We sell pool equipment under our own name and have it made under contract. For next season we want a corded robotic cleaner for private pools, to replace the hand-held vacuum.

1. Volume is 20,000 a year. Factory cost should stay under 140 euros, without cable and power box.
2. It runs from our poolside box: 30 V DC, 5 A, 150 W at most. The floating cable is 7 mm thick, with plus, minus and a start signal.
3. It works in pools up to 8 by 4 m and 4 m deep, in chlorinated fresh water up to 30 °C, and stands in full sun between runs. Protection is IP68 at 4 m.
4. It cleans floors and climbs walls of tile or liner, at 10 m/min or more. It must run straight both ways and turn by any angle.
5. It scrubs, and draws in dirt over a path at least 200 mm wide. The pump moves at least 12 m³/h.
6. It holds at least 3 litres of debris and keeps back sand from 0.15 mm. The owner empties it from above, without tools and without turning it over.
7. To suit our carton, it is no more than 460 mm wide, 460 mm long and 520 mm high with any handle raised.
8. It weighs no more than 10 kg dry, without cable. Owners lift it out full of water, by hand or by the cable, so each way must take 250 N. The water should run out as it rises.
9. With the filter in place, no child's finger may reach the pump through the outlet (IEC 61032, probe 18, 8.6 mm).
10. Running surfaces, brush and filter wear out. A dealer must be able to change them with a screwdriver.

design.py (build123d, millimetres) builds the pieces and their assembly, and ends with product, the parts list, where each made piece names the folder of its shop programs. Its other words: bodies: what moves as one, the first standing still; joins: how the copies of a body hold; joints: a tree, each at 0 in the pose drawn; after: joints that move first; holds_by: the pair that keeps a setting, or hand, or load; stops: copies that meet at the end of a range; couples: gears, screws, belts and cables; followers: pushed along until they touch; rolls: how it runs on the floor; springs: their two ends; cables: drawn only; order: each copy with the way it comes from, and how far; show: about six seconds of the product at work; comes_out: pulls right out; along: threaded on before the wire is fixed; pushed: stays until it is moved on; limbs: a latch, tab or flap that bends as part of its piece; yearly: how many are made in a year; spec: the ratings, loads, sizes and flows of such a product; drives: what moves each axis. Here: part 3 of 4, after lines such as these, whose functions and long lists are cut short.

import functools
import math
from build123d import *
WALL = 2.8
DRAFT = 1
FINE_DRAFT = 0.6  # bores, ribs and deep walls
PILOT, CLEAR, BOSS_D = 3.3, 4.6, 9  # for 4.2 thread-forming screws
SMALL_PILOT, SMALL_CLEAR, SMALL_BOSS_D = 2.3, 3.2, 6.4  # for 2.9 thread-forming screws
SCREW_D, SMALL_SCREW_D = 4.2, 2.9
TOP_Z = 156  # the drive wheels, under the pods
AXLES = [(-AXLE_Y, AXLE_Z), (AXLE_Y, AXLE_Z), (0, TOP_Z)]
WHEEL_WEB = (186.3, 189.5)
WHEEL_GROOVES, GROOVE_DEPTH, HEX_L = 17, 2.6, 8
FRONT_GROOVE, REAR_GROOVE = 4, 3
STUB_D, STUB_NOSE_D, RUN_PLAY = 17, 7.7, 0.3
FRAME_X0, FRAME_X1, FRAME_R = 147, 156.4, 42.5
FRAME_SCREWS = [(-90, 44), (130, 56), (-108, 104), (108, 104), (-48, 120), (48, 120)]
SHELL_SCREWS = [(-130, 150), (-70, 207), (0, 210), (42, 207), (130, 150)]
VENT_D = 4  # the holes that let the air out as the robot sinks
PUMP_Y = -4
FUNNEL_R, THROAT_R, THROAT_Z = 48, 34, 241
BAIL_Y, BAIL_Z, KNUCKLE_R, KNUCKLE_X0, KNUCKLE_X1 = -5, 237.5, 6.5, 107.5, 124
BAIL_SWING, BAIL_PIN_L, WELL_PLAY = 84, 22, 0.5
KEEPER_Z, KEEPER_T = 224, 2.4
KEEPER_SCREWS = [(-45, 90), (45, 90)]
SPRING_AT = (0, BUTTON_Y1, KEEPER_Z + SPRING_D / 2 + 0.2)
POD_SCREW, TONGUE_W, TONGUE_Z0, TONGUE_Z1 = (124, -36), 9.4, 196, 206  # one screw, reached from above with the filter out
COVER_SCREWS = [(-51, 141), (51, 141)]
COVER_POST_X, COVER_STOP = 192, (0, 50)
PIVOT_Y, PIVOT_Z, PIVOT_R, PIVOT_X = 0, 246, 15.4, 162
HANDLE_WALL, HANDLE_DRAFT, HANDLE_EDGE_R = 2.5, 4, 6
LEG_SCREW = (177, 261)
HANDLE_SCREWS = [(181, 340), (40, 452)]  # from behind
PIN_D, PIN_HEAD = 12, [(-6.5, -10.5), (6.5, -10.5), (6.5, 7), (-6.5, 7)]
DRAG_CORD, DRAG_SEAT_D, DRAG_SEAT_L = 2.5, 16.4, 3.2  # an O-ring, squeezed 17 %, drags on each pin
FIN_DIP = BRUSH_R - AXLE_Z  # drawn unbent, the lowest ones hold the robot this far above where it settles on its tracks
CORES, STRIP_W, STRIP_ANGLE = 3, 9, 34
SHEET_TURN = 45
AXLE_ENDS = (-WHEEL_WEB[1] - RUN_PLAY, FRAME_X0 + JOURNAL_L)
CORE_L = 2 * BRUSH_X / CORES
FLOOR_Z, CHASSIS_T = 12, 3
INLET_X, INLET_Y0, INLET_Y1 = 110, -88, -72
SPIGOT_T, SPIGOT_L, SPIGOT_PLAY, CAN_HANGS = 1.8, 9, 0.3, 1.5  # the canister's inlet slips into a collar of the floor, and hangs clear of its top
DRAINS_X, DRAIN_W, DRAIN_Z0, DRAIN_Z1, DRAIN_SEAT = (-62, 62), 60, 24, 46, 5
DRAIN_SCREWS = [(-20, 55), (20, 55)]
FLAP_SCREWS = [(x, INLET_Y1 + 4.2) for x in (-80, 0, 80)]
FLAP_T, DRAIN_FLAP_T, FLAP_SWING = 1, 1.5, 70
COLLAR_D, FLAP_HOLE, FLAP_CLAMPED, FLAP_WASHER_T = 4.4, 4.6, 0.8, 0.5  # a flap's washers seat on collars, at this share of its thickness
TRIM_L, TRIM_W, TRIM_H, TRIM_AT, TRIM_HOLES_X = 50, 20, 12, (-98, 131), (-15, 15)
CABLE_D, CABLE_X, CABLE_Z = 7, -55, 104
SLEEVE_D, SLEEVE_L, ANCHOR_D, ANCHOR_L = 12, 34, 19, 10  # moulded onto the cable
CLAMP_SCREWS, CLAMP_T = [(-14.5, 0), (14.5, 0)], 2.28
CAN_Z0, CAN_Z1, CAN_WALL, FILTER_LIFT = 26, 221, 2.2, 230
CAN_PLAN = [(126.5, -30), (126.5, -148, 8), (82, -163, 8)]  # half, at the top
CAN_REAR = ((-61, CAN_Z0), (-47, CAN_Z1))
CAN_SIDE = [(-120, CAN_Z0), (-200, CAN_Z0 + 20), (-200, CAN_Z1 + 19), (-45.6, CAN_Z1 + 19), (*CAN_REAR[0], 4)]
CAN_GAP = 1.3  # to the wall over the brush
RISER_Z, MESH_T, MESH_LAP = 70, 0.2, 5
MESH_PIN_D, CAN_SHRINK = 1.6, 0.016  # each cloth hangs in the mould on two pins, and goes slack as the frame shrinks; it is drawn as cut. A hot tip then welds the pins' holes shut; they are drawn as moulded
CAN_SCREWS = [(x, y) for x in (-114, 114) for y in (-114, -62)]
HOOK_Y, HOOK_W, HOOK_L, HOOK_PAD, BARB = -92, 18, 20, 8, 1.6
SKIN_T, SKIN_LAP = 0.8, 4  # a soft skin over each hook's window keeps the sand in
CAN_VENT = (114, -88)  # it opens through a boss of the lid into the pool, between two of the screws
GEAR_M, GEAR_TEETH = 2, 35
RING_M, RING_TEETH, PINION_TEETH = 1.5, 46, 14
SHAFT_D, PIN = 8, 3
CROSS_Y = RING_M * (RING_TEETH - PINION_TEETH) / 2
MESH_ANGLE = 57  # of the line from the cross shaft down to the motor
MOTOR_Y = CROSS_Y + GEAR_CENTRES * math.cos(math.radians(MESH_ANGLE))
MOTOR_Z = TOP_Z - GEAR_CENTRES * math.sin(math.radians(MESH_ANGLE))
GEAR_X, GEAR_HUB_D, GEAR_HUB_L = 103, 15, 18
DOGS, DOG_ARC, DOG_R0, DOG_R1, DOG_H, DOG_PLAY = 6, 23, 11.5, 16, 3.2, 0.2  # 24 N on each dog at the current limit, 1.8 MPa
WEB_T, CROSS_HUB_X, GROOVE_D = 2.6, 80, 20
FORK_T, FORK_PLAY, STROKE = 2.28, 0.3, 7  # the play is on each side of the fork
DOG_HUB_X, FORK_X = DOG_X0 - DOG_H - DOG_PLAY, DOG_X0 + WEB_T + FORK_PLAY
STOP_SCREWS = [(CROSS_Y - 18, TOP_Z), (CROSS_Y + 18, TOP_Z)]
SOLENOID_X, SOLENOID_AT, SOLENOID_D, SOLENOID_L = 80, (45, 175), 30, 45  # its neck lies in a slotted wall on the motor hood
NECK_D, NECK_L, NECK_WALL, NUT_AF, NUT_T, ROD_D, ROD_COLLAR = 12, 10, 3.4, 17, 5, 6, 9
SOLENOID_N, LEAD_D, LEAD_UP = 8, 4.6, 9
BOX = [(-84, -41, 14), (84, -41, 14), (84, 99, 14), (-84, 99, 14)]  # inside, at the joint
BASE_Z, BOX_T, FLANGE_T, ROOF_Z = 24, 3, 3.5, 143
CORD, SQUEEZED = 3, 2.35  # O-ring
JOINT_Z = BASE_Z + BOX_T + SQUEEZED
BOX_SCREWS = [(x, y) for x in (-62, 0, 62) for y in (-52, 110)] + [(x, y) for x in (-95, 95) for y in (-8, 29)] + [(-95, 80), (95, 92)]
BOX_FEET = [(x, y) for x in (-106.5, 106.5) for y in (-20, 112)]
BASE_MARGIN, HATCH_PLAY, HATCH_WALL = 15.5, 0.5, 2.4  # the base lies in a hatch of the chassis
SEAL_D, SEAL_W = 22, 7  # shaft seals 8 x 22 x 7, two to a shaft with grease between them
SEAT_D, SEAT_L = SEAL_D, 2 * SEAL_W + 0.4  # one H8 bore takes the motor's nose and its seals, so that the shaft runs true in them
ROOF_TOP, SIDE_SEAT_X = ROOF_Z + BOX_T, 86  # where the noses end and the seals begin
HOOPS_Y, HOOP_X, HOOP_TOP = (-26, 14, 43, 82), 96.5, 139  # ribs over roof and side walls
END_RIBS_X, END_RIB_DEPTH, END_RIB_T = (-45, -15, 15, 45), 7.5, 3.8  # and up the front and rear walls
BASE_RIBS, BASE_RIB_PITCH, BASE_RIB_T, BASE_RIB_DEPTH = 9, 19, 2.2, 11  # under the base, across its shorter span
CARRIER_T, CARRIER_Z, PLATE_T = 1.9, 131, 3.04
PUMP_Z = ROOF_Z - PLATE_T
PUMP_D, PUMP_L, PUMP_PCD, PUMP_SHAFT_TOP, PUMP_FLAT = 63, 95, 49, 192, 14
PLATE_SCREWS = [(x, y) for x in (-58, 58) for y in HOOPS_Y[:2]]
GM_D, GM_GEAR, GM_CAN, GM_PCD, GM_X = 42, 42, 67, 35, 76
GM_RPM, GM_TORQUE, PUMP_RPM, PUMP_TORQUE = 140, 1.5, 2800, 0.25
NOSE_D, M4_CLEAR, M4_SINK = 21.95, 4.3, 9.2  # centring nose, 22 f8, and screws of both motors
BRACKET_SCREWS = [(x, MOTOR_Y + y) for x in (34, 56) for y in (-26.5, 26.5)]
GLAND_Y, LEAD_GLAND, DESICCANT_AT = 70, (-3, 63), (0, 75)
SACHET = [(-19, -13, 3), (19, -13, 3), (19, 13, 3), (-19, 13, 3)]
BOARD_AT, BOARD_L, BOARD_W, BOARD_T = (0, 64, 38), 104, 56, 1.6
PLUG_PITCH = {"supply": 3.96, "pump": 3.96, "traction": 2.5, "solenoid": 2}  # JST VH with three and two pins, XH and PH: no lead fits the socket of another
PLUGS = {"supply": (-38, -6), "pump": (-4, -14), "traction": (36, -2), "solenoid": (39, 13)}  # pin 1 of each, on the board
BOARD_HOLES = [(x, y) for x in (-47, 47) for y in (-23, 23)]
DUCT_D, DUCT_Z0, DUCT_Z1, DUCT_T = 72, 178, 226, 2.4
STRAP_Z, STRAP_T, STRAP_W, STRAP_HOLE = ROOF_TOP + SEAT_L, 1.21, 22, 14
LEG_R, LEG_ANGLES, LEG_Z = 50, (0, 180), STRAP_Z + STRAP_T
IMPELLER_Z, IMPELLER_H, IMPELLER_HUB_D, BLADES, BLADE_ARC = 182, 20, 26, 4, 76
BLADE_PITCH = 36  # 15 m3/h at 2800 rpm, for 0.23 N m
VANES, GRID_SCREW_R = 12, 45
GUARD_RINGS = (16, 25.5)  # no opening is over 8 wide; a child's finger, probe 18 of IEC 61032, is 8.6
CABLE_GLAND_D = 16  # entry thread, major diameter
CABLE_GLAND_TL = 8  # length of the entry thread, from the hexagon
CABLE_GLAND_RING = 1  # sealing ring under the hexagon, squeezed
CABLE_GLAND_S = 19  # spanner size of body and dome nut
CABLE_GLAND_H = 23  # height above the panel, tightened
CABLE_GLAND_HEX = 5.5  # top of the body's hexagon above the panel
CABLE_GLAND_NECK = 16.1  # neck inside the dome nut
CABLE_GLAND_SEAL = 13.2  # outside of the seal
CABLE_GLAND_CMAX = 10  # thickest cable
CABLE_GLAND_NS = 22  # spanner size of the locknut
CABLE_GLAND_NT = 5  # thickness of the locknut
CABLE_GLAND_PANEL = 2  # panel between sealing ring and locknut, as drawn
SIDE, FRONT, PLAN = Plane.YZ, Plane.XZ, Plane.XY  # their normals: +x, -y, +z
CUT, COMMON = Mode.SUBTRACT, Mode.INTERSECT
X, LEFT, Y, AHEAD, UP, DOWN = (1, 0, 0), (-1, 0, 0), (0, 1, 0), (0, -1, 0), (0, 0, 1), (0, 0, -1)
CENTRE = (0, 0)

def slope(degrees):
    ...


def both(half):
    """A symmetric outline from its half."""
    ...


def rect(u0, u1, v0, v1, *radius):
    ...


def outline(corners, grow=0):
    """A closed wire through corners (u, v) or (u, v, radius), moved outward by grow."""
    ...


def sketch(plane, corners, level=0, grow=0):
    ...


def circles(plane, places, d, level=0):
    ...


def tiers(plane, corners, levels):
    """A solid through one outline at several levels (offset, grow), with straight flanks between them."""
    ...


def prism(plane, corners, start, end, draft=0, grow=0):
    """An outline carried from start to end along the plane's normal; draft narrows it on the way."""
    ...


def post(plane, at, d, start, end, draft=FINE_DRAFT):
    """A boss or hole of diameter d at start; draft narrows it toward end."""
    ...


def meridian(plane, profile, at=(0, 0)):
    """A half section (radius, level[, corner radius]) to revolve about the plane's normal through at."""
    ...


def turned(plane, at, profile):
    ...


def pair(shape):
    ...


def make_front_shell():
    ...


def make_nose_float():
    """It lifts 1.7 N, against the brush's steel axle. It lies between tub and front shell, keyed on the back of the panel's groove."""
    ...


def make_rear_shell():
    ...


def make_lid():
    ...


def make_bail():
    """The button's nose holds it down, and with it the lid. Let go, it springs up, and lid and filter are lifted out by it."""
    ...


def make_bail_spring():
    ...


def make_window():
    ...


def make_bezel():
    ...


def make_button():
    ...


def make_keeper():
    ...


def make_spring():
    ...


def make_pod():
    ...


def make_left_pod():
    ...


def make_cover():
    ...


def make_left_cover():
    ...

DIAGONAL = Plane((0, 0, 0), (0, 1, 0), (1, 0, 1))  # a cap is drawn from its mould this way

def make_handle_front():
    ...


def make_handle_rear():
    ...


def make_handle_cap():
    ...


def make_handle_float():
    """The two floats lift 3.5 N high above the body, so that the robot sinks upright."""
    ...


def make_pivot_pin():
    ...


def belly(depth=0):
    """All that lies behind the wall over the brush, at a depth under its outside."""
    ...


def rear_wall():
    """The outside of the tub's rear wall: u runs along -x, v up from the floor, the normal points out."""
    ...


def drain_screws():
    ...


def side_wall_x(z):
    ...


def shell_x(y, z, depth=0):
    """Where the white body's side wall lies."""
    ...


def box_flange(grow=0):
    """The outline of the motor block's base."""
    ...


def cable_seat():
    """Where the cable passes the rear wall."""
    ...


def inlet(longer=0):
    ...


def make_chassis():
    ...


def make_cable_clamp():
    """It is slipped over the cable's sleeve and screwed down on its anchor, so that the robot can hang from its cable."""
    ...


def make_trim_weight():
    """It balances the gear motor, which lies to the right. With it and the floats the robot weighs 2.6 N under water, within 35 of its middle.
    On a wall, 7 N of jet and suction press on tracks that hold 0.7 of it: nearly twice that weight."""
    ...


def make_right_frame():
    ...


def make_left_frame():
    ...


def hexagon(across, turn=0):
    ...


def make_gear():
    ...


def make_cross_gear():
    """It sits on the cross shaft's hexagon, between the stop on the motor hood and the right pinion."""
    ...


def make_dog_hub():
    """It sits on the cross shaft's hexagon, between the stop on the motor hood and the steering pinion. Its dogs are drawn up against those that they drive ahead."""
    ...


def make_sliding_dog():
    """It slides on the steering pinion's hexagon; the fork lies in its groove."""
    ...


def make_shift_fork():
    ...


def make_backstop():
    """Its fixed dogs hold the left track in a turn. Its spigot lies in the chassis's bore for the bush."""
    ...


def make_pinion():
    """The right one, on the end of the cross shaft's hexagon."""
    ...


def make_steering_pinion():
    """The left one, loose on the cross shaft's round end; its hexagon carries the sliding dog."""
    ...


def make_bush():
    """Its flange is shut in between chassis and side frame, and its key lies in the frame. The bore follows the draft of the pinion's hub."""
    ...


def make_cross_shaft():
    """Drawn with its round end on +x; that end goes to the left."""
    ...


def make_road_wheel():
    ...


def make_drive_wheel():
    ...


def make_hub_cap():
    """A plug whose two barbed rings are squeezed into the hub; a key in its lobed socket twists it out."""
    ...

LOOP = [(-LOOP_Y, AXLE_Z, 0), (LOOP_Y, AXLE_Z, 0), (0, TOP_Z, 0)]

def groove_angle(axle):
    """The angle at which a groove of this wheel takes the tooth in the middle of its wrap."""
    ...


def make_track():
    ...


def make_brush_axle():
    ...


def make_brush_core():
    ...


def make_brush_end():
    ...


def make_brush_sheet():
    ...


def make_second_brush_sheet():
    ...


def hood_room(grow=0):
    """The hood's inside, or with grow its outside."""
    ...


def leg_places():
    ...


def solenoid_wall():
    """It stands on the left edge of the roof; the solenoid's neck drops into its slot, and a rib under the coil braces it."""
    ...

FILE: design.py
def make_hood():
    motor, pump, glands = (MOTOR_Y, MOTOR_Z), (0, PUMP_Y), [(CABLE_X, GLAND_Y), LEAD_GLAND]
    with BuildPart() as hood:
        add(hood_room(BOX_T))
        add(prism(PLAN, box_flange(HATCH_PLAY + HATCH_WALL), JOINT_Z, JOINT_Z + FLANGE_T, DRAFT))
        add([prism(PLAN, rect(x - 6 - 14 * (x > 0), x + 6 + 14 * (x < 0), y - 6, y + 5, 4), JOINT_Z, JOINT_Z + FLANGE_T, DRAFT) for x, y in BOX_FEET])
        add([post(PLAN, at, BOSS_D, JOINT_Z + 17, JOINT_Z + 1, -DRAFT) for at in BOX_SCREWS])
        add(post(SIDE, motor, SEAL_D + 6.6, SIDE_SEAT_X + SEAT_L, BOX[1][0] - 1, -DRAFT))
        add(post(PLAN, pump, SEAL_D + 6.6, STRAP_Z, ROOF_Z, -DRAFT))
        add([post(PLAN, at, BOSS_D, STRAP_Z, ROOF_Z, -DRAFT) for at in leg_places()])
        # against the water's weight at 4 m; the last roof rib leaves room for a spanner on the gland
        add([prism(PLAN, rect(-76 if y < GLAND_Y else CABLE_X + 30, 76, y - 1.1, y + 1.1), ROOF_Z + 1, ROOF_TOP + 12, DRAFT) for y in HOOPS_Y])
        add([rib for y in HOOPS_Y for rib in pair(prism(PLAN, rect(BOX[1][0] - 3, HOOP_X, y - 1.9, y + 1.9), JOINT_Z + 1, HOOP_TOP, FINE_DRAFT))])
        front, rear = BOX[0][1] - BOX_T - END_RIB_DEPTH, BOX[2][1] + BOX_T + END_RIB_DEPTH
        add([prism(PLAN, rect(x - END_RIB_T / 2, x + END_RIB_T / 2, front, rear), JOINT_Z + 1, HOOP_TOP, FINE_DRAFT) for x in END_RIBS_X])
        add([post(PLAN, at, BOSS_D, ROOF_TOP + 11, ROOF_Z, -DRAFT) for at in PLATE_SCREWS])
        # on each side a stop for the hub on the cross shaft, and a cradle that it lies in until the shaft is through
        cradle = [prism(PLAN, rect(x - 2.2, x, CROSS_Y - 6, CROSS_Y + 6), ROOF_Z - 3, TOP_Z - 5, DRAFT) for x in (CROSS_HUB_X - 0.2, CROSS_HUB_X + 4.2)]
        add(pair(cradle[0]) + pair(cradle[1] - post(SIDE, (CROSS_Y, TOP_Z), GEAR_HUB_D + 1.4, CROSS_HUB_X, GEAR_X, 0)))
        add(solenoid_wall())
        add(hood_room(), mode=CUT)
        add([post(PLAN, at, BOSS_D, CARRIER_Z, ROOF_Z + 1, -DRAFT) for at in BRACKET_SCREWS])
        add([post(PLAN, at, PILOT, CARRIER_Z, ROOF_Z + 0.5) for at in BRACKET_SCREWS] + [post(PLAN, at, PILOT, ROOF_Z, ROOF_TOP + 8.2) for at in PLATE_SCREWS], mode=CUT)
        add([post(PLAN, at, PILOT, STRAP_Z, ROOF_TOP) for at in leg_places()] + [post(PLAN, at, PILOT, JOINT_Z, JOINT_Z + 15) for at in BOX_SCREWS], mode=CUT)
        def seat(start):
            return [(0, start - 5), (SEAT_D / 2, start - 5), (SEAT_D / 2, start + SEAT_L - 0.8), (SEAT_D / 2 + 0.33, start + SEAT_L + 0.1), (0, start + SEAT_L + 0.1)]
        add([turned(SIDE, motor, seat(SIDE_SEAT_X)), turned(PLAN, pump, seat(ROOF_TOP))], mode=CUT)
        extrude(circles(PLAN, glands, 16.2, ROOF_Z), BOX_T, mode=CUT)  # M16 cable glands
        extrude(circles(PLAN, glands, 24, ROOF_Z + CABLE_GLAND_PANEL), BOX_T, mode=CUT)
        extrude(circles(PLAN, BOX_FEET, CLEAR, JOINT_Z), FLANGE_T, mode=CUT)
    return hood.part


def board_screws():
    return [(BOARD_AT[0] + x, BOARD_AT[1] + y) for x, y in BOARD_HOLES]


def make_base():
    """It carries the board, and comes off downward through the chassis."""
    top = BASE_Z + BOX_T
    with BuildPart() as base:
        add(prism(PLAN, box_flange(), top, BASE_Z, DRAFT))
        add(prism(PLAN, BOX, top, JOINT_Z, DRAFT, 7.2) - prism(PLAN, BOX, top, JOINT_Z, -DRAFT, 3.8))  # outer wall of the O-ring's groove
        add(prism(PLAN, BOX, top, JOINT_Z + 4, DRAFT, -0.2) - prism(PLAN, BOX, top, JOINT_Z + 4, -DRAFT, -2.6))  # spigot in the hood
        add([post(PLAN, at, BOSS_D - 0.4, top, JOINT_Z, DRAFT) for at in BOX_SCREWS])
        pen = PLAN.shift_origin((*DESICCANT_AT, 0))
        add(prism(pen, SACHET, top, top + 8, DRAFT, 2.2) - prism(pen, SACHET, top, top + 8, -DRAFT, 0.2))  # pen for the silica gel; the board shuts it in
        add([post(PLAN, at, SMALL_BOSS_D, BOARD_AT[2], top, -DRAFT) for at in board_screws()])
        add([prism(PLAN, rect(-88, 88, y - 1, y + 1), BASE_Z, FLOOR_Z + 2, DRAFT) for y in (-32, -2, 29, 60, 90)])
        ribs_x = [(k - (BASE_RIBS - 1) / 2) * BASE_RIB_PITCH for k in range(BASE_RIBS)]
        add([prism(PLAN, rect(x - BASE_RIB_T / 2, x + BASE_RIB_T / 2, -44, 102), BASE_Z, BASE_Z - BASE_RIB_DEPTH, DRAFT) for x in ribs_x])
        extrude(circles(PLAN, BOX_SCREWS, CLEAR, BASE_Z), JOINT_Z - BASE_Z, mode=CUT)
        add([post(PLAN, at, SMALL_PILOT, BOARD_AT[2], top + 1) for at in board_screws()], mode=CUT)
    return base.part


def make_box_ring():
    """The O-ring at its free section; its groove is shallower by a fifth."""
    path = PLAN.offset(JOINT_Z - SQUEEZED / 2) * outline(BOX, CORD / 2 - 0.25)
    with BuildPart() as ring:
        with BuildSketch(Plane(path @ 0, z_dir=path % 0)):
            Circle(CORD / 2)
        sweep(path=path)
    return ring.part


def motor_holes(pcd):
    return [polar(pcd / 2, a) for a in range(45, 360, 90)]


PLATE = rect(-76, 76, -30.5, 33.5, 8)
STRAP = rect(-LEG_R - 7, LEG_R + 7, -STRAP_W / 2, STRAP_W / 2, 5)
BRACKET_W, BRACKET_TOP, BRACKET_LOW, BEND_R = 64, 27, MOTOR_Z - 24, 2


def make_pump_plate():
    """It lies on the wet roof with heat paste, and passes it the pump motor's 23 W over 90 cm2: 1.1 K/W through the wall and 0.5 in plate and joints, so 65 C in a pool of 28."""
    with BuildPart() as plate:
        with BuildSketch():
            make_face(outline(PLATE))
            Circle((NOSE_D + 0.25) / 2, mode=CUT)
            with Locations(*[(x, y - PUMP_Y) for x, y in PLATE_SCREWS]):
                Circle(CLEAR / 2, mode=CUT)
        extrude(amount=PLATE_T, dir=UP)
        with Locations(*[(*at, PLATE_T) for at in motor_holes(PUMP_PCD)]):
            CounterSinkHole(M4_CLEAR / 2, M4_SINK / 2, counter_sink_angle=90)
    return plate.part


def make_seal_strap():
    """It keeps the pump's seals in their bore; the motor's gear does so for the other pair."""
    with BuildPart() as strap:
        with BuildSketch():
            make_face(outline(STRAP))
            Circle(STRAP_HOLE / 2, mode=CUT)
            with Locations(*[polar(LEG_R, a) for a in LEG_ANGLES]):
                Circle(CLEAR / 2, mode=CUT)
        extrude(amount=STRAP_T, dir=UP)
    return strap.part


def make_motor_bracket():
    x, z, t = GM_X + CARRIER_T, CARRIER_Z, CARRIER_T
    angle = [(BRACKET_TOP, z), (x, z, BEND_R + t), (x, BRACKET_LOW), (GM_X, BRACKET_LOW), (GM_X, z - t, BEND_R), (BRACKET_TOP, z - t)]
    with BuildPart() as bracket:
        extrude(sketch(FRONT, angle, -MOTOR_Y), BRACKET_W / 2, both=True)
        extrude(circles(SIDE, [(MOTOR_Y, MOTOR_Z)], NOSE_D + 0.25, GM_X), t, mode=CUT)
        extrude(circles(SIDE, [(MOTOR_Y + u, MOTOR_Z + v) for u, v in motor_holes(GM_PCD)], M4_CLEAR, GM_X), t, mode=CUT)
        extrude(circles(PLAN, BRACKET_SCREWS, CLEAR, z), -t, mode=CUT)
    return bracket.part


def make_board():
    with BuildPart() as board:
        with BuildSketch():
            Rectangle(BOARD_L, BOARD_W)
            with Locations(*BOARD_HOLES):
                Circle(SMALL_CLEAR / 2, mode=CUT)
        extrude(amount=BOARD_T)
    return board.part


# ---------------------------------------------------------------- pump, drawn about the z axis
def blade_stations():
    """Radial planes from a blade's trailing edge to its leading one, each with the blade's height and its share of the full thickness."""
    shares = [k / 3 - 1 for k in range(7)]
    return [(FRONT.rotated((0, 0, s * BLADE_ARC / 2)), IMPELLER_Z + IMPELLER_H / 2 - BLADE_PITCH * s * BLADE_ARC / 720, 1 - 0.35 * s * s) for s in shares]

def make_impeller():
    r, tip, low, high = IMPELLER_HUB_D / 2, DUCT_D / 2 - 1.2, IMPELLER_Z, IMPELLER_Z + IMPELLER_H
    blade = Solid.make_loft([plane * outline([(r - 1, z - 1.3 * t), (tip, z - 0.9 * t), (tip, z + 0.9 * t), (r - 1, z + 1.3 * t)]) for plane, z, t in blade_stations()])
    seat = PUMP_SHAFT_TOP
    with BuildPart() as impeller:
        revolve(meridian(PLAN, [(0, low), (6.6, low), (6.8, seat), (r - 2.5, seat), (r - 2.3, low), (r - 0.1, low), (r + 0.05, (low + high) / 2), (r - 0.1, high), (r - 2.3, high), (r - 2.5, seat + 3), (0, seat + 3)]), Axis.Z)
        with PolarLocations(0, BLADES):
            add(blade)
        add(post(PLAN, CENTRE, SHAFT_D + 0.02, seat, low, -FINE_DRAFT) & prism(PLAN, rect(-5, SHAFT_D / 2 - 0.99, -5, 5), seat, low, -FINE_DRAFT), mode=CUT)  # on the shaft's flat
        extrude(circles(PLAN, [CENTRE], 4.3, seat), 3, mode=CUT)
    return impeller.part


def make_flow_guide():
    r, tall = DUCT_D / 2, DUCT_Z1 - DUCT_Z0
    lean = tall * slope(FINE_DRAFT)
    with BuildPart() as guide:
        add(post(PLAN, CENTRE, DUCT_D + 2 * DUCT_T + 2 * lean, DUCT_Z0, DUCT_Z1))
        for a in LEG_ANGLES:
            add([post(PLAN, polar(LEG_R, a), 14.6, DUCT_Z0, end, DRAFT) for end in (LEG_Z, DUCT_Z0 + 14)])
            add(prism(PLAN, rect(r, LEG_R - 5, -1.3, 1.3), DUCT_Z0, DUCT_Z0 + 14, DRAFT).rotate(Axis.Z, a))
            add([post(PLAN, polar(LEG_R, a), 9, LEG_Z + 3, DUCT_Z1, -DRAFT), post(PLAN, polar(LEG_R, a), CLEAR, LEG_Z, LEG_Z + 4, 0)], mode=CUT)
        add(post(PLAN, (0, GRID_SCREW_R), BOSS_D, DUCT_Z1, DUCT_Z0, -FINE_DRAFT))
        add(prism(PLAN, rect(-1.4, 1.4, r, GRID_SCREW_R - 3), DUCT_Z0, DUCT_Z1, FINE_DRAFT, 0.3))
        add([post(PLAN, (0, GRID_SCREW_R), PILOT, DUCT_Z1, DUCT_Z1 - 13), post(PLAN, (0, GRID_SCREW_R), 5.4, DUCT_Z0, DUCT_Z1 - 15)], mode=CUT)
        revolve(meridian(PLAN, [(0, DUCT_Z0), (r + lean + 1.5, DUCT_Z0), (r + lean - 0.03, DUCT_Z0 + 3), (r, DUCT_Z1), (0, DUCT_Z1)]), Axis.Z, mode=CUT)
    return guide.part


def make_grid():
    r, low, top = DUCT_D / 2, DUCT_Z1, THROAT_Z - 1.5
    vane = prism(PLAN, rect(5, THROAT_R + 0.6, -0.9, 0.9), low, top, DRAFT)
    with BuildPart() as grid:
        revolve(meridian(PLAN, [(r - 1.8, low - 4), (r - 0.35, low - 4), (r - 0.2, low), (r + DUCT_T, low), (r + DUCT_T - 0.1, low + 2.4), (r + 0.2, low + 2.4), (r, top - 0.8), (r - 0.7, top), (THROAT_R - 0.1, top), (THROAT_R - 0.4, low)]), Axis.Z)
        revolve(meridian(PLAN, [(0, top + 1.5), (7.7, top + 1.2, 3), (8, low), (5.8, low), (5.6, top - 0.8), (0, top - 0.8)]), Axis.Z)
        with PolarLocations(0, VANES):
            add(vane - post(PLAN, CENTRE, 13, low, top, 0))
        for ring in GUARD_RINGS:
            revolve(meridian(PLAN, [(ring - 0.9, low), (ring + 0.9, low), (ring + 0.7, top - 5), (ring - 0.7, top - 5)]), Axis.Z)
        extrude(sketch(PLAN, both([(7, r), (5.5, GRID_SCREW_R + 5.5, 4)]), low), DUCT_T, UP)
        extrude(circles(PLAN, [(0, GRID_SCREW_R)], CLEAR, low), DUCT_T, mode=CUT)
    return grid.part


# ---------------------------------------------------------------- filter
@functools.cache
def can_body(depth=0):
    return prism(PLAN, both(CAN_PLAN), CAN_Z1 + depth, 0, DRAFT, -depth) & prism(SIDE, CAN_SIDE, -130, 130, grow=-depth) & belly(CHASSIS_T + CAN_GAP + depth)


def mesh_panels():
    """For each panel: the inner face of its wall, 1 if the normal points outward or -1 if inward (the left one), the outline of its windows, each window, and its two pins."""
    (y0, z0), (y1, z1) = CAN_REAR[0], CAN_SIDE[-2]
    out = Vector(0, z1 - z0, y0 - y1).normalized()
    rear = Plane(Vector(0, y0, z0) - out * CAN_WALL, (-1, 0, 0), out)
    inset = CAN_WALL + (CAN_Z1 + CAN_WALL) * slope(DRAFT)
    front = Plane((0, CAN_PLAN[2][1] + inset, 0), (1, 0, 0), (0, -1, -slope(DRAFT)))
    right = Plane((CAN_PLAN[0][0] - inset, 0, 0), (0, 1, 0), (1, 0, -slope(DRAFT)))
    left = Plane((inset - CAN_PLAN[0][0], 0, 0), (0, 1, 0), (1, 0, slope(DRAFT)))
    side = [(-88, 38), (-92, 76), (-112, 109), (-135, 126), (-135, 186), (-60, 186), (-70, 38)]
    side_windows = [[(-88, 38), (-92, 76), (-109.5, 105), (-65.5, 105), (-70, 38)], [(-114.5, 111), (-135, 126), (-135, 186), (-60, 186), (-65, 111)]]
    side_pins = [(-104, 108), (-74, 108)]
    return {"rear": (rear, 1, rect(-114, 114, 10, 184), [rect(u, u + 72, v, v + 84, 4) for u in (-114, -36, 42) for v in (10, 100)], [(-39, 97), (39, 97)]),
            "front": (front, 1, rect(-73, 73, 135, 212), [rect(u, u + 70, 135, 212, 4) for u in (-73, 3)], [(0, 148), (0, 199)]),
            "right": (right, 1, side, side_windows, side_pins), "left": (left, -1, side, side_windows, side_pins)}


def mesh_pins(name):
    """The middle between a cloth's pins, and the holes that they leave in the shrunk frame."""
    plane, way, corners, windows, pins = mesh_panels()[name]
    middle = (Vector(pins[0]) + Vector(pins[1])) / 2
    places = [middle + (Vector(at) - middle) * (1 - CAN_SHRINK) for at in pins]
    return plane.from_local_coords(middle), [post(plane, (at.X, at.Y), MESH_PIN_D * (1 - CAN_SHRINK), -MESH_T * way, 4 * way, 0) for at in places]


def mesh(name):
    plane, way, corners, windows, pins = mesh_panels()[name]
    with BuildPart() as panel:
        with BuildSketch():
            make_face(outline(corners, MESH_LAP))
            with Locations(*pins):
                Circle(MESH_PIN_D / 2, mode=CUT)
        extrude(amount=MESH_T, dir=UP)
    return panel.part


def make_rear_mesh():
    return mesh("rear")


def make_front_mesh():
    return mesh("front")


def make_side_mesh():
    return mesh("right")


def mesh_place(name):
    plane, way = mesh_panels()[name][:2]
    return plane.offset(-max(way, 0) * MESH_T).location


CAN_DATUM = Pos(-mesh_pins("left")[0].X, 0, 0)


def make_canister():
    """Its own x counts from the left cloth."""
    slot, foot = inlet(), CAN_Z0 - SPIGOT_L
    with BuildPart() as can:
        add(can_body())
        add(can_body(CAN_WALL), mode=CUT)
        add(prism(PLAN, slot, CAN_Z0 + 1, RISER_Z, FINE_DRAFT, 2.4))  # the riser keeps the debris in
        add([post(PLAN, at, SMALL_BOSS_D, RISER_Z, CAN_Z0 + 1, -FINE_DRAFT) for at in FLAP_SCREWS])
        extrude(circles(PLAN, FLAP_SCREWS, COLLAR_D, RISER_Z), FLAP_CLAMPED * FLAP_T)
        add([hole for at in FLAP_SCREWS for hole in (post(PLAN, at, SMALL_PILOT, RISER_Z + FLAP_T, RISER_Z - 11), post(PLAN, at, 4.2, CAN_Z0, RISER_Z - 13))], mode=CUT)
        add(tiers(PLAN, slot, [(foot, SPIGOT_T - 0.7), (foot + 1.5, SPIGOT_T - 0.1), (CAN_Z0, SPIGOT_T)]))
        add(prism(PLAN, slot, foot, RISER_Z, FINE_DRAFT, SPIGOT_L * slope(FINE_DRAFT)), mode=CUT)
        for name, (plane, way, corners, windows, pins) in mesh_panels().items():
            add([prism(plane, window, -MESH_T * way, 3 * way, -8) for window in windows] + mesh_pins(name)[1], mode=CUT)
        add(prism(SIDE, rect(HOOK_Y - HOOK_W / 2 - 0.5, HOOK_Y + HOOK_W / 2 + 0.5, CAN_Z1 - HOOK_L - HOOK_PAD - 0.5, CAN_Z1 - HOOK_L + 0.3), -130, 130), mode=CUT)
    return can.part.translate(CAN_DATUM.position, transform=True)


def make_canister_cover():
    plan = both([(CAN_PLAN[0][0], CAN_REAR[1][0], 3), *CAN_PLAN[1:]])
    x, catch = CAN_PLAN[0][0] - CAN_WALL - 0.15, CAN_Z1 - HOOK_L
    neck, tip = x - HOOK_L * slope(DRAFT), catch - HOOK_PAD
    hook = [(x, CAN_Z1 + 1), (neck, catch), (neck + BARB, catch), (neck + BARB - 0.1, catch - 3), (neck - 0.5, tip), (neck - 1.6, tip), (x - 2.3, CAN_Z1 + 1)]  # pressed in through the canister's window
    with BuildPart() as cover:
        add(prism(PLAN, plan, CAN_Z1, CAN_Z1 + CAN_WALL, DRAFT))
        add(prism(PLAN, plan, CAN_Z1, CAN_Z1 - 3, 6, -CAN_WALL - 0.3) - prism(PLAN, plan, CAN_Z1, CAN_Z1 - 3, -DRAFT, -CAN_WALL - 2.1))  # spigot
        add(pair(prism(SIDE, rect(HOOK_Y - HOOK_W / 2 - 2, HOOK_Y + HOOK_W / 2 + 2, CAN_Z1 - 4, CAN_Z1), 118, 126)), mode=CUT)
        add(pair(prism(FRONT, hook, -HOOK_Y - HOOK_W / 2, -HOOK_Y + HOOK_W / 2)))
        extrude(circles(PLAN, CAN_SCREWS, CLEAR, CAN_Z1) + circles(PLAN, [CAN_VENT], VENT_D, CAN_Z1), CAN_WALL, mode=CUT)
    return cover.part


def skin_places():
    """Over the hooks' windows, on the canister's right and left flank."""
    z = CAN_Z1 - HOOK_L - HOOK_PAD / 2 - 0.1
    x = CAN_PLAN[0][0] - (CAN_Z1 - z) * slope(DRAFT)
    return [Plane((side * x, HOOK_Y, z), (0, side, 0), (side, 0, -slope(DRAFT))).location for side in (1, -1)]


def make_hook_skin():
    u, v = HOOK_W / 2 + 0.5 + SKIN_LAP, HOOK_PAD / 2 + 0.4 + SKIN_LAP
    with BuildPart() as skin:
        add(prism(PLAN, rect(-u, u, -v, v, 3), 0, SKIN_T, DRAFT))
    return skin.part


INLET_FLAP = rect(-INLET_X - 2.5, INLET_X + 2.5, INLET_Y0 - 2.5, INLET_Y1 + 9, 3)
DRAIN_FLAP = rect(-DRAIN_W / 2 - 4, DRAIN_W / 2 + 4, DRAIN_Z0 - 4, DRAIN_SCREWS[0][1] + 6, 3)


def flap(corners, screws, thickness):
    with BuildPart() as rubber:
        with BuildSketch():
            make_face(outline(corners))
            with Locations(*screws):
                Circle(FLAP_HOLE / 2, mode=CUT)
        extrude(amount=thickness, dir=UP)
    return rubber.part


def make_inlet_flap():
    return flap(INLET_FLAP, FLAP_SCREWS, FLAP_T)


def make_drain_flap():
    return flap(DRAIN_FLAP, DRAIN_SCREWS, DRAIN_FLAP_T)


# ---------------------------------------------------------------- bought parts
def screw(d, length, head, height, pointed=True):
    """A pan-head screw with a cross recess; its head stands on z = 0."""
    r, tip = d / 2, 0.8 * d if pointed else 0.12 * d
    with BuildPart() as part:
        revolve(meridian(PLAN, [(0, -length), (r * (0.2 if pointed else 0.78), -length), (r, tip - length), (r, 0), (head / 2, 0), (head / 2, height, 0.45 * height), (0, height)]), Axis.Z)
        with BuildSketch(PLAN.offset(height)):
            Rectangle(0.55 * head, 0.2 * d)
            Rectangle(0.2 * d, 0.55 * head)
        extrude(amount=-0.55 * height, mode=CUT)
    return part.part


def make_screw():
    return screw(SCREW_D, 13, 8, 3.49)


def make_base_screw():
    return screw(SCREW_D, 19, 8, 3.49)


def make_small_screw():
    return screw(SMALL_SCREW_D, 9.5, 5.5, 2.41)


def make_machine_screw():
    return screw(4, 8, 8, 3.1, False)


def make_shaft_screw():
    return screw(4, 10, 8, 3.1, False)


def make_sunk_screw():
    """ISO 10642 M4 x 10; the top of its head lies on z = 0."""
    with BuildPart() as part:
        revolve(meridian(PLAN, [(0, -10), (1.6, -10), (2, -9.5), (2, -2.48), (4.48, 0), (0, 0)]), Axis.Z)
        extrude(sketch(PLAN, hexagon(2.5)), 1.5, DOWN, mode=CUT)
    return part.part


def ring(bore, outside, width):
    with BuildPart() as part:
        with BuildSketch():
            Circle(outside / 2)
            Circle(bore / 2, mode=CUT)
        extrude(amount=width)
    return part.part


def make_washer():
    return ring(4.3, 12, 1)


def make_flap_washer():
    return ring(3.2, 7, FLAP_WASHER_T)


def make_drag_ring():
    with BuildPart() as part:
        Torus((PIN_D + DRAG_CORD) / 2, DRAG_CORD / 2)
    return part.part


def grooved_pin(length):
    with BuildPart() as pin:
        Cylinder(PIN / 2, length)
        chamfer(pin.edges().filter_by(GeomType.CIRCLE), 0.3)
    return pin.part


def make_cross_pin():
    return grooved_pin(14)


def make_bail_pin():
    return grooved_pin(BAIL_PIN_L)


def make_seal():
    r, h, w = SHAFT_D / 2, (SEAL_D - SHAFT_D) / 2, SEAL_W
    case = [(0.93, 0), (1, 0.1), (1, 0.9), (0.93, 1), (0.76, 1), (0.72, 0.95), (0.72, 0.28)]
    lip = [(0.3, 0.28), (0.25, 0.42), (0.3, 0.56), (0.3, 0.76), (0.36, 0.8), (0.36, 0.88), (0.3, 0.95), (0.23, 0.95), (0, 0.72), (0.205, 0.28), (0.22, 0)]
    with BuildPart() as seal:
        with BuildSketch(Plane.XZ):
            Polygon(*[(r + a * h, b * w) for a, b in case], *[(r + a * w, b * w) for a, b in lip], align=None)
        revolve(axis=Axis.Z)
    return seal.part


def motor_case(d, steps, pcd, nose):
    """A motor with its face on z = 0, a long centring nose that holds its front bearing, and four M4 holes; steps: the lengths of its sections."""
    length = sum(steps)
    with BuildPart() as case:
        with Locations((0, 0, -length / 2)):
            Cylinder(d / 2, length)
        chamfer(case.edges().filter_by(GeomType.CIRCLE), 0.8)
        add([post(PLAN, CENTRE, d + 1, -at, -at - 0.6, 0) - post(PLAN, CENTRE, d - 1, 0, -length, 0) for at in (sum(steps[:k]) for k in range(1, len(steps)))], mode=CUT)
        add([turned(PLAN, CENTRE, [(0, 0), (NOSE_D / 2, 0), (NOSE_D / 2, nose - 0.5), (NOSE_D / 2 - 0.5, nose), (0, nose)]), post(PLAN, CENTRE, 14, -length, -length - 2, 0)])
        with Locations((d / 3, 0, -length - 2), (-d / 3, 0, -length - 2)):
            Box(0.8, 4.8, 4)  # terminals
        extrude(circles(PLAN, motor_holes(pcd), 4), -8, mode=CUT)
        extrude(circles(PLAN, [CENTRE], SHAFT_D + 0.2, -8), nose + 8, mode=CUT)
    return case.part


def make_gear_motor():
    return motor_case(GM_D, (9, GM_GEAR - 9, GM_CAN), GM_PCD, SIDE_SEAT_X - GM_X)


def make_gear_motor_shaft():
    length = GEAR_X + GEAR_HUB_L - GM_X
    with BuildPart() as shaft:
        extrude(circles(PLAN, [CENTRE], SHAFT_D, -8), length + 8)
        chamfer(shaft.edges().group_by(Axis.Z)[-1], 0.7)
        extrude(circles(FRONT, [(0, length - 5)], PIN, -SHAFT_D), 2 * SHAFT_D, mode=CUT)
    return shaft.part


def make_pump_motor():
    return motor_case(PUMP_D, (10, PUMP_L - 24, 14), PUMP_PCD, ROOF_TOP - PUMP_Z)


def make_pump_shaft():
    length = PUMP_SHAFT_TOP - PUMP_Z
    with BuildPart() as shaft:
        extrude(circles(PLAN, [CENTRE], SHAFT_D, -8), length + 8)
        chamfer(shaft.edges().group_by(Axis.Z)[-1], 0.5)
        extrude(sketch(PLAN, rect(SHAFT_D / 2 - 1, 5, -5, 5), length), PUMP_FLAT, DOWN, mode=CUT)
        extrude(circles(PLAN, [CENTRE], 4, length), -10, mode=CUT)  # tapped M4
    return shaft.part


def make_solenoid():
    """A potted coil with a threaded neck; its face lies on z = 0. The return spring is inside."""
    r = SOLENOID_D / 2
    with BuildPart() as coil:
        revolve(meridian(PLAN, [(0, -SOLENOID_L), (r, -SOLENOID_L, 2), (r, 0, 1), (NECK_D / 2, 0), (NECK_D / 2, NECK_L - 0.7), (NECK_D / 2 - 0.7, NECK_L), (0, NECK_L)]), Axis.Z)
        add(post(PLAN, (0, LEAD_UP), LEAD_D + 2.4, -SOLENOID_L, -SOLENOID_L - 4, 5))  # the lead leaves here
        extrude(circles(PLAN, [CENTRE], ROD_D + 0.15, -SOLENOID_L), SOLENOID_L + NECK_L, mode=CUT)
    return coil.part


def make_plunger():
    """It runs right through the coil; a collar at each end limits its stroke."""
    r, collar, tail, tip = ROD_D / 2, ROD_COLLAR / 2, -SOLENOID_L - STROKE, FORK_X - SOLENOID_X
    with BuildPart() as rod:
        revolve(meridian(PLAN, [(0, tail - 2), (collar, tail - 2), (collar, tail), (r, tail), (r, NECK_L), (collar, NECK_L), (collar, tip), (0, tip)]), Axis.Z)
        extrude(circles(PLAN, [CENTRE], 4, tip), -10, mode=CUT)  # tapped M4
    return rod.part


def make_solenoid_nut():
    with BuildPart() as nut:
        add(cable_gland_helper(NUT_AF, 0, NUT_T))
        Cylinder(NECK_D / 2, 4 * NUT_T, mode=CUT)
    return nut.part


def cable_gland_helper(s, z, h):
    with BuildPart() as hexagon:
        with Locations((0, 0, z)):
            Cylinder(0.578 * s, h, align=(Align.CENTER, Align.CENTER, Align.MIN))
        chamfer(hexagon.faces().sort_by(Axis.Z)[-1].edges(), 0.05 * s)
        with BuildSketch(Plane.XY.offset(z)):
            RegularPolygon(s / 2, 6, major_radius=False)
        extrude(amount=h, mode=Mode.INTERSECT)
    return hexagon.part


def make_cable_gland_body():
    r, top, end = CABLE_GLAND_D / 2, 0.66 * CABLE_GLAND_H, CABLE_GLAND_RING - CABLE_GLAND_TL
    with BuildPart() as body:
        add(cable_gland_helper(CABLE_GLAND_S, CABLE_GLAND_RING, CABLE_GLAND_HEX - CABLE_GLAND_RING))
        with BuildSketch(Plane.XZ):  # entry thread below, neck for the dome nut above
            Polygon((0, end), (r - 0.7, end), (r, end + 0.7), (r, CABLE_GLAND_RING + 0.5), (CABLE_GLAND_NECK / 2, CABLE_GLAND_RING + 0.5), (CABLE_GLAND_NECK / 2, top), (0, top), align=None)
        revolve(axis=Axis.Z)
        with BuildSketch(Plane.XZ):  # cable bore, and the pocket of the seal
            Polygon((0, -CABLE_GLAND_TL - 1), (CABLE_GLAND_CMAX / 2 + 0.4, -CABLE_GLAND_TL - 1), (CABLE_GLAND_CMAX / 2 + 0.4, CABLE_GLAND_HEX), (CABLE_GLAND_SEAL / 2, CABLE_GLAND_HEX), (CABLE_GLAND_SEAL / 2, top + 1), (0, top + 1), align=None)
        revolve(axis=Axis.Z, mode=Mode.SUBTRACT)
    return body.part


def make_cable_gland_seal():
    with BuildPart() as seal:
        with BuildSketch(Plane.XZ):
            Polygon((CABLE_GLAND_CMAX / 2, CABLE_GLAND_HEX), (CABLE_GLAND_SEAL / 2 - 0.05, CABLE_GLAND_HEX), (CABLE_GLAND_SEAL / 2 - 0.05, 0.7 * CABLE_GLAND_H), (CABLE_GLAND_CMAX / 2 + 0.6, 0.93 * CABLE_GLAND_H), (CABLE_GLAND_CMAX / 2, 0.93 * CABLE_GLAND_H), align=None)
        revolve(axis=Axis.Z)
        with BuildSketch():  # the sealing ring under the hexagon
            Circle(CABLE_GLAND_S / 2)
            Circle(CABLE_GLAND_D / 2 + 0.1, mode=Mode.SUBTRACT)
        extrude(amount=CABLE_GLAND_RING)
    return seal.part


def make_cable_gland_dome_nut():
    low, mouth = CABLE_GLAND_HEX + 1, CABLE_GLAND_CMAX / 2 + 0.7
    with BuildPart() as nut:
        add(cable_gland_helper(CABLE_GLAND_S, low, 0.64 * CABLE_GLAND_H - low))
        with BuildSketch(Plane.XZ):  # the rounded dome
            with BuildLine():
                Polyline((0, low), (0.48 * CABLE_GLAND_S, low), (0.48 * CABLE_GLAND_S, 0.7 * CABLE_GLAND_H))
                RadiusArc((0.48 * CABLE_GLAND_S, 0.7 * CABLE_GLAND_H), (mouth + 0.5, CABLE_GLAND_H), -0.42 * CABLE_GLAND_S)
                Polyline((mouth + 0.5, CABLE_GLAND_H), (0, CABLE_GLAND_H), (0, low))
            make_face()
        revolve(axis=Axis.Z)
        with BuildSketch(Plane.XZ):  # thread, then the cone that squeezes the seal
            Polygon((0, low - 1), (CABLE_GLAND_NECK / 2 + 0.05, low - 1), (CABLE_GLAND_NECK / 2 + 0.05, 0.67 * CABLE_GLAND_H), (CABLE_GLAND_SEAL / 2, 0.7 * CABLE_GLAND_H + 0.1), (mouth, 0.93 * CABLE_GLAND_H), (mouth, CABLE_GLAND_H + 1), (0, CABLE_GLAND_H + 1), align=None)
        revolve(axis=Axis.Z, mode=Mode.SUBTRACT)
    return nut.part


def make_cable_gland_locknut():
    with BuildPart() as nut:
        add(cable_gland_helper(CABLE_GLAND_NS, CABLE_GLAND_PANEL, CABLE_GLAND_NT), rotation=(180, 0, 0))
        Cylinder(CABLE_GLAND_D / 2 + 0.05, 4 * CABLE_GLAND_H, mode=Mode.SUBTRACT)
    return nut.part


def make_cable_sleeve():
    """Moulded onto the cable by its maker: a plug for the tub's wall, an anchor, and a ribbed taper against kinks."""
    r, bore, start = SLEEVE_D / 2, (CABLE_D + 0.2) / 2, ANCHOR_L + CLAMP_T + 1
    with BuildPart() as sleeve:
        revolve(meridian(PLAN, [(bore, -CHASSIS_T), (r - 0.5, -CHASSIS_T), (r, 1 - CHASSIS_T), (r, 0), (ANCHOR_D / 2, 0), (ANCHOR_D / 2, ANCHOR_L), (r, ANCHOR_L), (r, start),
                                (bore + 1, ANCHOR_L + SLEEVE_L), (bore, ANCHOR_L + SLEEVE_L)]), Axis.Z)
        add([turned(PLAN, CENTRE, rect(bore + 0.9, r + 1, z, z + 1.6)) for z in (start + 3 + 5 * k for k in range(4))], mode=CUT)
    return sleeve.part


def make_desiccant():
    with BuildPart() as bag:
        extrude(sketch(PLAN, SACHET), 10.8, UP)
        fillet(bag.faces().filter_by(Axis.Z).edges(), 2.5)
    return bag.part


# ---------------------------------------------------------------- assembly
HOME, ABOUT = Pos(0, 0, FIN_DIP), Rot(0, 0, 180)
SIDES = (Location(), ABOUT)  # right, left
FRONT_TURN = groove_angle(LOOP[0]) - 90 + FRONT_GROOVE * 360 / WHEEL_GROOVES
REAR_TURN = groove_angle(LOOP[1]) - 90 + REAR_GROOVE * 360 / WHEEL_GROOVES
BRUSH_TURN = -STRIP_ANGLE
HEX_TURN = (BRUSH_TURN - FRONT_TURN) % 60  # the axle's hexagon sits in the wheel's


def spot(x, y, z):
    return HOME * Pos(x, y, z)


def aim(at, way):
    """A place whose +z points this way."""
    return HOME * Plane(at, z_dir=way).location


def on_axis(at, turn=0):
    return spot(0, *at) * Rot(turn, 0, 0)


def sideways(x, at, way=1):
    """Places on the right and on the left side; way 1 looks outward."""
    return [aim((side * x, *at), (side * way, 0, 0)) for side in (1, -1)]


ROAD = [on_axis(at, turn) * side for at, turn in ((AXLES[0], FRONT_TURN), (AXLES[1], REAR_TURN)) for side in SIDES]
BRUSH, CROSS = on_axis(AXLES[0], BRUSH_TURN), on_axis((CROSS_Y, TOP_Z))
SHEETS = [BRUSH * Rot(a, 0, 0) * side * Rot(-SHEET_TURN, 0, 0) for a in (0, 180) for side in (ABOUT, Location())]
MOTOR = on_axis((MOTOR_Y, MOTOR_Z), 180 - 2 * MESH_ANGLE + 180 / GEAR_TEETH)
GEAR_MOTOR = spot(GM_X, MOTOR_Y, MOTOR_Z) * Rot(0, 90, 0)
PUMP, HANDLE = spot(0, PUMP_Y, 0), spot(0, PIVOT_Y, 0)
REAR_WALL, CABLE_SEAT = HOME * rear_wall().location, HOME * cable_seat().location
PUMP_FACE, BAIL_AXIS = PUMP * Pos(0, 0, PUMP_Z), on_axis((BAIL_Y, BAIL_Z))
KNUCKLE_X = (KNUCKLE_X0 + KNUCKLE_X1) / 2
SEAL_SEATS = [spot(SIDE_SEAT_X, MOTOR_Y, MOTOR_Z) * Rot(0, 90, 0), PUMP * Pos(0, 0, ROOF_TOP)]
WHEEL_END = WHEEL_WEB[1] + RUN_PLAY
GLAND_Z = ROOF_Z + CABLE_GLAND_PANEL
GLANDS, TRIM = [spot(*at, GLAND_Z) for at in ((CABLE_X, GLAND_Y), LEAD_GLAND)], spot(*TRIM_AT, FLOOR_Z + CHASSIS_T)
CLUTCH, SOLENOID = CROSS * ABOUT, HOME * Plane((-SOLENOID_X, *SOLENOID_AT), AHEAD, LEFT).location
FLAP_SEATS = [REAR_WALL * Pos(*at, DRAIN_SEAT + FLAP_CLAMPED * DRAIN_FLAP_T) for at in drain_screws()] + [spot(*at, RISER_Z + FLAP_CLAMPED * FLAP_T) for at in FLAP_SCREWS]

if __name__ == "__main__":
    road_wheel, drive_wheel, hub_cap, track, bush = make_road_wheel(), make_drive_wheel(), make_hub_cap(), make_track(), make_bush()
    core, brush_end, sheet, side_mesh, drain_flap = make_brush_core(), make_brush_end(), make_brush_sheet(), make_side_mesh(), make_drain_flap()
    handle_cap, handle_float, pivot_pin = make_handle_cap(), make_handle_float(), make_pivot_pin()
    screw13, sunk_screw, small_screw, motor_screw, shaft_screw, washer = make_screw(), make_sunk_screw(), make_small_screw(), make_machine_screw(), make_shaft_screw(), make_washer()
    seal, second_sheet, bail_pin = make_seal(), make_second_brush_sheet(), make_bail_pin()
    gland_body, gland_seal, dome_nut, locknut = make_cable_gland_body(), make_cable_gland_seal(), make_cable_gland_dome_nut(), make_cable_gland_locknut()
    base_screw, flap_washer, drag_ring, hook_skin = make_base_screw(), make_flap_washer(), make_drag_ring(), make_hook_skin()
    assembly = Compound(children=[
        HOME * make_chassis(),  # Chassis-1
        HOME * make_right_frame(),  # Right side frame-1
        HOME * make_left_frame(),  # Left side frame-1
        *[p * screw13 for at in FRAME_SCREWS for p in sideways(FRAME_X0 + WALL, at)],  # Frame screw
        *[REAR_WALL * Pos(x, 0, DRAIN_SEAT) * drain_flap for x in DRAINS_X],  # Drain flap
        *[p * flap_washer for p in FLAP_SEATS],  # Flap washer
        *[p * Pos(0, 0, FLAP_WASHER_T) * small_screw for p in FLAP_SEATS],  # Flap screw
        CABLE_SEAT * make_cable_sleeve(),  # Cable sleeve-1
        CABLE_SEAT * Pos(0, 0, ANCHOR_L) * make_cable_clamp(),  # Cable clamp-1
        *[CABLE_SEAT * Pos(*at, ANCHOR_L + CLAMP_T) * screw13 for at in CLAMP_SCREWS],  # Clamp screw
        TRIM * make_trim_weight(),  # Trim weight-1
        *[TRIM * Pos(x, 0, TRIM_H) * washer for x in TRIM_HOLES_X],  # Trim washer
        *[TRIM * Pos(x, 0, TRIM_H + 1) * screw13 for x in TRIM_HOLES_X],  # Trim screw
        HOME * make_hood(),  # Motor hood-1
        HOME * make_base(),  # Motor base-1
        HOME * make_box_ring(),  # O-ring-1
        *[aim((*at, BASE_Z), DOWN) * base_screw for at in BOX_SCREWS],  # Base screw
        *[spot(*at, JOINT_Z + FLANGE_T) * screw13 for at in BOX_FEET],  # Block screw
        *[p * Pos(0, 0, z) * seal for z in (0.2, SEAT_L - SEAL_W) for p in SEAL_SEATS],  # Shaft seal
        *[p * gland_body for p in GLANDS],  # Gland body
        *[p * gland_seal for p in GLANDS],  # Gland seal
        *[p * dome_nut for p in GLANDS],  # Gland dome nut
        *[p * locknut for p in GLANDS],  # Gland locknut
        PUMP_FACE * make_pump_plate(),  # Pump plate-1
        PUMP_FACE * make_pump_motor(),  # Pump motor-1
        PUMP_FACE * make_pump_shaft(),  # Pump shaft-1
        *[PUMP * Pos(*at, ROOF_Z - 0.11) * sunk_screw for at in motor_holes(PUMP_PCD)],  # Plate screw
        HOME * make_motor_bracket(),  # Motor bracket-1
        GEAR_MOTOR * make_gear_motor(),  # Gear motor-1
        MOTOR * Pos(GM_X, 0, 0) * Rot(0, 90, 0) * Rot(0, 0, 90) * make_gear_motor_shaft(),  # Gear motor shaft-1
        *[GEAR_MOTOR * Pos(*at, CARRIER_T) * motor_screw for at in motor_holes(GM_PCD)],  # Motor screw
        *[aim((*at, z), DOWN) * screw13 for places, z in ((PLATE_SCREWS, PUMP_Z), (BRACKET_SCREWS, CARRIER_Z - CARRIER_T)) for at in places],  # Carrier screw
        spot(*BOARD_AT) * make_board(),  # Control board-1
        *[spot(*at, BOARD_AT[2] + BOARD_T) * small_screw for at in board_screws()],  # Board screw
        spot(*DESICCANT_AT, BASE_Z + BOX_T) * make_desiccant(),  # Desiccant-1
        MOTOR * Pos(GEAR_X, 0, 0) * make_gear(),  # Gear-1
        MOTOR * Pos(GEAR_X + GEAR_HUB_L - 5, 0, 0) * make_cross_pin(),  # Cross pin-1
        CROSS * make_cross_gear(),  # Cross gear-1
        CLUTCH * make_dog_hub(),  # Dog hub-1
        CLUTCH * make_sliding_dog(),  # Sliding dog-1
        CLUTCH * make_backstop(),  # Backstop-1
        *[aim((-side_wall_x(TOP_Z) - 0.04, *at), LEFT) * screw13 for at in STOP_SCREWS],  # Backstop screw
        SOLENOID * make_solenoid(),  # Solenoid-1
        SOLENOID * make_plunger(),  # Solenoid plunger-1
        SOLENOID * Pos(0, 0, NECK_WALL) * make_solenoid_nut(),  # Solenoid nut-1
        CLUTCH * SIDE.offset(FORK_X).location * make_shift_fork(),  # Shift fork-1
        SOLENOID * Pos(0, 0, FORK_X + FORK_T - SOLENOID_X) * shaft_screw,  # Shaft screw-4
        CLUTCH * make_cross_shaft(),  # Cross shaft-1
        *[CROSS * side * bush for side in SIDES],  # Bush
        CROSS * make_pinion(),  # Pinion-1
        CLUTCH * make_steering_pinion(),  # Steering pinion-1
        *[on_axis(AXLES[2]) * side * drive_wheel for side in SIDES],  # Drive wheel
        *[p * road_wheel for p in ROAD],  # Road wheel
        *[p * hub_cap for p in ROAD],  # Hub cap
        *[p * washer for at in AXLES for p in sideways(WHEEL_END, at)],  # Wheel washer
        *[p * screw13 for p in [sideways(WHEEL_END + 1, AXLES[0])[0], *sideways(WHEEL_END + 1, AXLES[1]), *sideways(WHEEL_END + 1, AXLES[2])]],  # Wheel screw
        sideways(WHEEL_END + 1, AXLES[0])[1] * shaft_screw,  # Shaft screw-1
        *[HOME * side * track for side in SIDES],  # Track
        BRUSH * make_brush_axle(),  # Brush axle-1
        sideways(AXLE_ENDS[1], AXLES[0])[0] * washer,  # Axle washer-1
        sideways(AXLE_ENDS[1] + 1, AXLES[0])[0] * shaft_screw,  # Shaft screw-2
        *[BRUSH * Pos(k * CORE_L, 0, 0) * core for k in (-1, 0, 1)],  # Brush core
        *[BRUSH * side * brush_end for side in SIDES],  # Brush end
        *[p * sheet for p in SHEETS[::2]],  # Brush sheet
        *[p * second_sheet for p in SHEETS[1::2]],  # Second brush sheet
        HOME * make_cover(),  # Right track cover-1
        HOME * make_left_cover(),  # Left track cover-1
        *[p * screw13 for at in COVER_SCREWS for p in sideways(COVER_POST_X + WALL, at)],  # Cover screw
        PUMP * make_impeller(),  # Impeller-1
        PUMP * Pos(0, 0, PUMP_SHAFT_TOP + 3) * shaft_screw,  # Shaft screw-3
        PUMP * Pos(0, 0, STRAP_Z) * make_seal_strap(),  # Seal strap-1
        PUMP * make_flow_guide(),  # Flow guide-1

        *[spot(*at, LEG_Z + 3) * screw13 for at in leg_places()],  # Guide screw
        PUMP * make_grid(),  # Outlet grid-1
        PUMP * Pos(0, GRID_SCREW_R, DUCT_Z1 + DUCT_T) * screw13,  # Grid screw-1
        HOME * make_front_shell(),  # Front shell-1
        HOME * make_nose_float(),  # Nose float-1
        HOME * make_rear_shell(),  # Rear shell-1
        *[p * screw13 for at in SHELL_SCREWS for p in sideways(shell_x(*at) + 0.03, at)],  # Shell screw
        HOME * make_button(),  # Button-1
        HOME * make_keeper(),  # Button keeper-1
        aim(SPRING_AT, (0, 1, 0)) * make_spring(),  # Button spring-1
        *[aim((*at, KEEPER_Z - KEEPER_T), DOWN) * screw13 for at in KEEPER_SCREWS],  # Keeper screw
        HOME * make_pod(),  # Right pod-1
        HOME * make_left_pod(),  # Left pod-1
        *[spot(side * POD_SCREW[0], POD_SCREW[1], TONGUE_Z1 + CHASSIS_T + 0.1) * screw13 for side in (1, -1)],  # Pod screw
        HANDLE * make_handle_front(),  # Handle front-1
        HANDLE * make_handle_rear(),  # Handle rear-1
        *[HANDLE * side * DIAGONAL.location * handle_cap for side in SIDES],  # Handle cap
        *[HANDLE * side * handle_float for side in SIDES],  # Handle float
        *[on_axis((PIVOT_Y, PIVOT_Z)) * side * pivot_pin for side in SIDES],  # Pivot pin
        *[p * drag_ring for p in sideways(PIVOT_X - DRAG_SEAT_L / 2, (PIVOT_Y, PIVOT_Z))],  # Drag ring
        *[aim((side * x, PIVOT_Y + way * HANDLE_WALL, z), (0, way, 0)) * small_screw for (x, z), way in [(LEG_SCREW, -1), *((at, 1) for at in HANDLE_SCREWS)] for side in (1, -1)],  # Handle screw
        HOME * make_lid(),  # Lid-1
        HOME * make_bail(),  # Lid bail-1
        *[p * bail_pin for p in sideways(KNUCKLE_X, (BAIL_Y, BAIL_Z))],  # Bail pin
        BAIL_AXIS * Pos(KNUCKLE_X, 0, 0) * make_bail_spring(),  # Bail spring-1
        HOME * make_window(),  # Window-1
        HOME * make_bezel(),  # Outlet bezel-1
        HOME * make_canister_cover(),  # Canister cover-1
        *[aim((*at, CAN_Z1), DOWN) * screw13 for at in CAN_SCREWS],  # Lid screw
        HOME * CAN_DATUM.inverse() * make_canister(),  # Canister-1
        *[HOME * p * hook_skin for p in skin_places()],  # Hook skin
        HOME * mesh_place("rear") * make_rear_mesh(),  # Rear mesh-1
        HOME * mesh_place("front") * make_front_mesh(),  # Front mesh-1
        *[HOME * mesh_place(name) * side_mesh for name in ("right", "left")],  # Side mesh
        spot(0, 0, RISER_Z) * make_inlet_flap(),  # Inlet flap-1
    ])


# ---------------------------------------------------------------- product
def copies(name, *numbers):
    return [f"{name}-{n}" for n in numbers]


def every(name, count):
    return copies(name, *range(1, count + 1))


def made(material, finish, *names):
    return {name: {"folder": name.lower().replace(" ", "_"), "material": material, "finish": finish} for name in names}


def tapped(places, depth):
    return [{"male": False, "d": 4, "pitch": 0.7, "from": list(at), "to": [at[0], at[1], at[2] - depth]} for at in places]


def put(names, way=None, travel=0, **more):
    return {"put": [names] if isinstance(names, str) else names, **({"from": list(way), "travel": travel} if way else {}), **more}


def per_side(name, count):
    """The copies on the right and those on the left, of a piece that alternates between them."""
    return [copies(name, *range(first, 2 * count + 1, 2)) for first in (1, 2)]


def outside(right, left, travel):
    """The same step on the right and on the left side."""
    return [put(right, (1, 0, 0), travel), put(left, (-1, 0, 0), travel)]


def point(x, y, z):
    return [x, y, z + FIN_DIP]


def hinge(name, at, axis=(1, 0, 0), **more):
    return {"name": name, "type": "hinge", "on": "frame", "moves": name, "at": point(*at), "axis": list(axis), **more}


def lead(d, finish, *points):
    return {"d": d, "finish": finish, "through": [["frame", point(*at), list(way)] for at, way in points]}


def plug(name, pin):
    """The end of a lead in its housing on the board."""
    x, y = PLUGS[name]
    return (BOARD_AT[0] + x, BOARD_AT[1] + y + pin * PLUG_PITCH[name], BOARD_AT[2] + BOARD_T + 2), DOWN


def over(name, pin):
    """Where that lead turns down to its plug."""
    (x, y, z), way = plug(name, pin)
    return (x, y, z + 12), way


WHITE, GREY, DARK, BLACK = "#e6e6ea plastic", "#8d908e plastic", "#55585a plastic", "#141416 plastic"
GEAR_MOTOR_NAME = f"planetary gear motor 42 mm, 27:1, 30 V, {GM_RPM} rpm, {GM_TORQUE} N m, 1.4 A, long nose, hard-chromed stainless shaft"
PUMP_MOTOR_NAME = f"brushed DC motor 63 x 95, 30 V, {PUMP_RPM} rpm, {PUMP_TORQUE} N m, 3.2 A, long nose, hard-chromed stainless shaft"
GLAND_PART = {"bought": "cable gland M16 x 1.5, cable 4.5 to 10 mm, nylon, IP68", "material": "PA6", "finish": "light grey plastic"}
STAINLESS = {"material": "stainless steel 316", "finish": "stainless steel"}
PUMP_SHAFT_L = PUMP_SHAFT_TOP - PUMP_Z
GM_END, PUMP_END = GM_X - GM_GEAR - GM_CAN, PUMP_Z - PUMP_L
RING_RATIO = PINION_TEETH / RING_TEETH
RUN_AHEAD = 20 * 360 / DOGS
SHEET_COPIES = [f"{name}-{n}" for n in (1, 2) for name in ("Brush sheet", "Second brush sheet")]
